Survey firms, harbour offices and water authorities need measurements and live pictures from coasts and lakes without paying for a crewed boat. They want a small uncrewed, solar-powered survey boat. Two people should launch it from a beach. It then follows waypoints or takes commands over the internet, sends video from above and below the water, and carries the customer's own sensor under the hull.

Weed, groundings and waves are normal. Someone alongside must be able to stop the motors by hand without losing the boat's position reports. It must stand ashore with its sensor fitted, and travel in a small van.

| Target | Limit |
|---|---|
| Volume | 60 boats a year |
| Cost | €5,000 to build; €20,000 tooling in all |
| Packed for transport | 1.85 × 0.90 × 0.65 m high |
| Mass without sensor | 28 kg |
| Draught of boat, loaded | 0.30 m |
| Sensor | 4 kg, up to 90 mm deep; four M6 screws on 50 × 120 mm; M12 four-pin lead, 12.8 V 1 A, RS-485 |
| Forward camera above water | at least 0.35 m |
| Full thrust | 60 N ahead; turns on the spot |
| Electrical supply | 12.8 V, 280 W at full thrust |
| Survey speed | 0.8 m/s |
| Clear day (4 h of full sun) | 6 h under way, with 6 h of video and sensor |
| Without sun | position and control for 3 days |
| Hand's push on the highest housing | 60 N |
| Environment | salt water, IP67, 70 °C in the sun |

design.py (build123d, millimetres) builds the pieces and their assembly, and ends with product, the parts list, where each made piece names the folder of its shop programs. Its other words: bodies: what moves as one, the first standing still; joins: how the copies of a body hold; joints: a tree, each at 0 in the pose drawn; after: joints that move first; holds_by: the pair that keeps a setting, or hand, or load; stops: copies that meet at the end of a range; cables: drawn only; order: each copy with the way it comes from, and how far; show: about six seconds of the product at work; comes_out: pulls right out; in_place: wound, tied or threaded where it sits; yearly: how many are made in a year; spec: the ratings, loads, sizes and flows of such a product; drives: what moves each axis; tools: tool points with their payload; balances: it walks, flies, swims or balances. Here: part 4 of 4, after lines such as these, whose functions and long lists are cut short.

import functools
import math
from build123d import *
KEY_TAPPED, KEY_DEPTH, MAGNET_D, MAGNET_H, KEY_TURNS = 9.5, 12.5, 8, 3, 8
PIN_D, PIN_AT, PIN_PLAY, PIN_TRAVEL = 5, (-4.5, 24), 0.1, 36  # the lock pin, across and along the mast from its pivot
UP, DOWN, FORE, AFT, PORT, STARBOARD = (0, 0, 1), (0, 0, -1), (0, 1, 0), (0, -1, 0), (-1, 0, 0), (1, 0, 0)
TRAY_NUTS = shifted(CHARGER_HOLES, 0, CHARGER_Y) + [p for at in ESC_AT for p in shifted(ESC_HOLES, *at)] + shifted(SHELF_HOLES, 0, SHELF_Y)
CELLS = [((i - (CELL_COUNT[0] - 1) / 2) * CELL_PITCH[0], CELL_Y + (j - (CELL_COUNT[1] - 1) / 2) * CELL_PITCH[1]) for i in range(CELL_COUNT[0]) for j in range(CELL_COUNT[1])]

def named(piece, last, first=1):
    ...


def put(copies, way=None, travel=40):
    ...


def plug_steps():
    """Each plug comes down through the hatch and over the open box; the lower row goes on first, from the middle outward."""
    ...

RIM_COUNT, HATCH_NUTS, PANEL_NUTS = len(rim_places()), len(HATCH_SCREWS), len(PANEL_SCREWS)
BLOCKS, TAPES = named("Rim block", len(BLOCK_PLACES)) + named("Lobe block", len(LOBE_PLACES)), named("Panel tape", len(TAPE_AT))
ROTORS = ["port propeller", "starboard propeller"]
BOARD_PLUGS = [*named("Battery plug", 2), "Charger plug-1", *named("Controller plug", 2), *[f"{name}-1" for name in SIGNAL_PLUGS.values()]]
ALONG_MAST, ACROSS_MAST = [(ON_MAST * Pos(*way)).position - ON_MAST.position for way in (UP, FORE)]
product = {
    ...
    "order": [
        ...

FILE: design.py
        {"group": "mast with foot", "steps": [put("Mast foot-1"), put("Foot gland-1", DOWN), put("@mast", UP, 60), put(named("Pivot washer", 2), UP),
                                              put("Pivot pin-1", PORT), put("Pivot pin-2", STARBOARD)]},
        put("Foot gasket-1", UP), put("@mast with foot", UP, 60), put(named("Foot washer", 4), UP), put(named("Foot screw", 4), UP), put("Lock pin-1", STARBOARD),
        # through the hatch
        {"put": ["Battery-2"], "path": [[0, 0, 25], [0, -120, 0], [0, 0, 200]]}, put("Battery-1", UP, 220), {"put": named("Strap", 2), "in_place": "threaded"},
        {"group": "board", "steps": [put("Power board-1"), put(BOARD_PLUGS, UP)]},
        {"group": "shelf", "steps": [put("Shelf-1"), put([*named("Standoff", 8, 5), *named("Computer standoff", 4)], DOWN), put(["Computer-1", "Autopilot-1"], UP),
                                     put([*named("Computer screw", 4), *named("Autopilot screw", 4)], UP)]},
        {"group": "tray", "steps": [put("Tray-1"), put([*named("Tray nut", len(TRAY_NUTS)), *named("Standoff", 4)], DOWN), put(["Solar charger-1", *named("Speed controller", 2)], UP),
                                    put(named("Unit screw", 8), UP, 60), put("@board", UP), put(named("Board screw", 4), UP), put(named("Spacer", 4), UP, 60)]},
        {"group": "box", "steps": [put("Box-1"), put("Cooler ring-1", UP, 100), put(named("Box shim", 4), DOWN), put("@tray", UP, 100), put(named("Tray screw", 4), UP, 100),
                                   put([*named("Box socket", 4), "Vent-2"], AFT), put([*named("Box socket", 10, 5), *named("Battery socket", 2)], FORE)]},
        put(["Heat pad-1", "Cooler seal-1"], UP, 160), put("@box", UP, 160), put("Cooler washer-1", UP, 160), put("Cooler screw-1", UP, 160), put(named("Box screw", 4), UP, 160),
        put("@shelf", UP, 120), put(named("Shelf screw", 4), UP, 120), *plug_steps(),
        put("Box seal-1", UP, 80), put("Box lid-1", UP, 80), put(named("Lid screw", 4), UP, 90),
        {"group": "hatch", "steps": [put("Hatch lid-1"), put("Hatch gasket-1", DOWN), put(["Hatch pad-1", *TAPES], UP)]},
        put("@hatch", UP), put(named("Hatch screw", HATCH_NUTS), UP),
        put(["Panel laminate-1", *named("Solar cell", len(CELLS))], UP), put(named("Panel washer", PANEL_NUTS), UP), put(named("Panel screw", PANEL_NUTS), UP),
        {"group": "key", "steps": [put("Stop key-1"), put("Magnet-1", DOWN)]}, put("@key", UP),
    ],
    "show": [
        {"move": {"lock pin": PIN_TRAVEL}, "seconds": 0.4}, {"move": {"mast fold": 110}, "seconds": 0.9}, {"move": {"mast fold": 0}, "seconds": 1}, {"move": {"lock pin": 0}, "seconds": 0.4},
        {"move": {ROTORS[0]: -1440, ROTORS[1]: 1440}, "seconds": 1.8, "steady": True},
        {"move": {ROTORS[0]: -2520, ROTORS[1]: 360}, "seconds": 1.3, "steady": True},
        {"move": {ROTORS[0]: -1800, ROTORS[1]: -360}, "seconds": 0.9, "steady": True},
        {"move": {"stop key": 360 * KEY_TURNS}, "seconds": 0.8},
    ],
    "spec": {"grams": 22000, "volts": 12.8, "watts": 280, "ip": 67,
             "loads": [*[{"on": f"Duct-{k}", "newtons": 30, "way": list(FORE)} for k in (1, 2)], {"on": "Payload mount-1", "newtons": 40, "way": list(DOWN)},
                       {"on": "Head-1", "newtons": 60, "way": list(-ACROSS_MAST)}]},  # thrust, payload, and a hand's brief push against the mast's stop
}
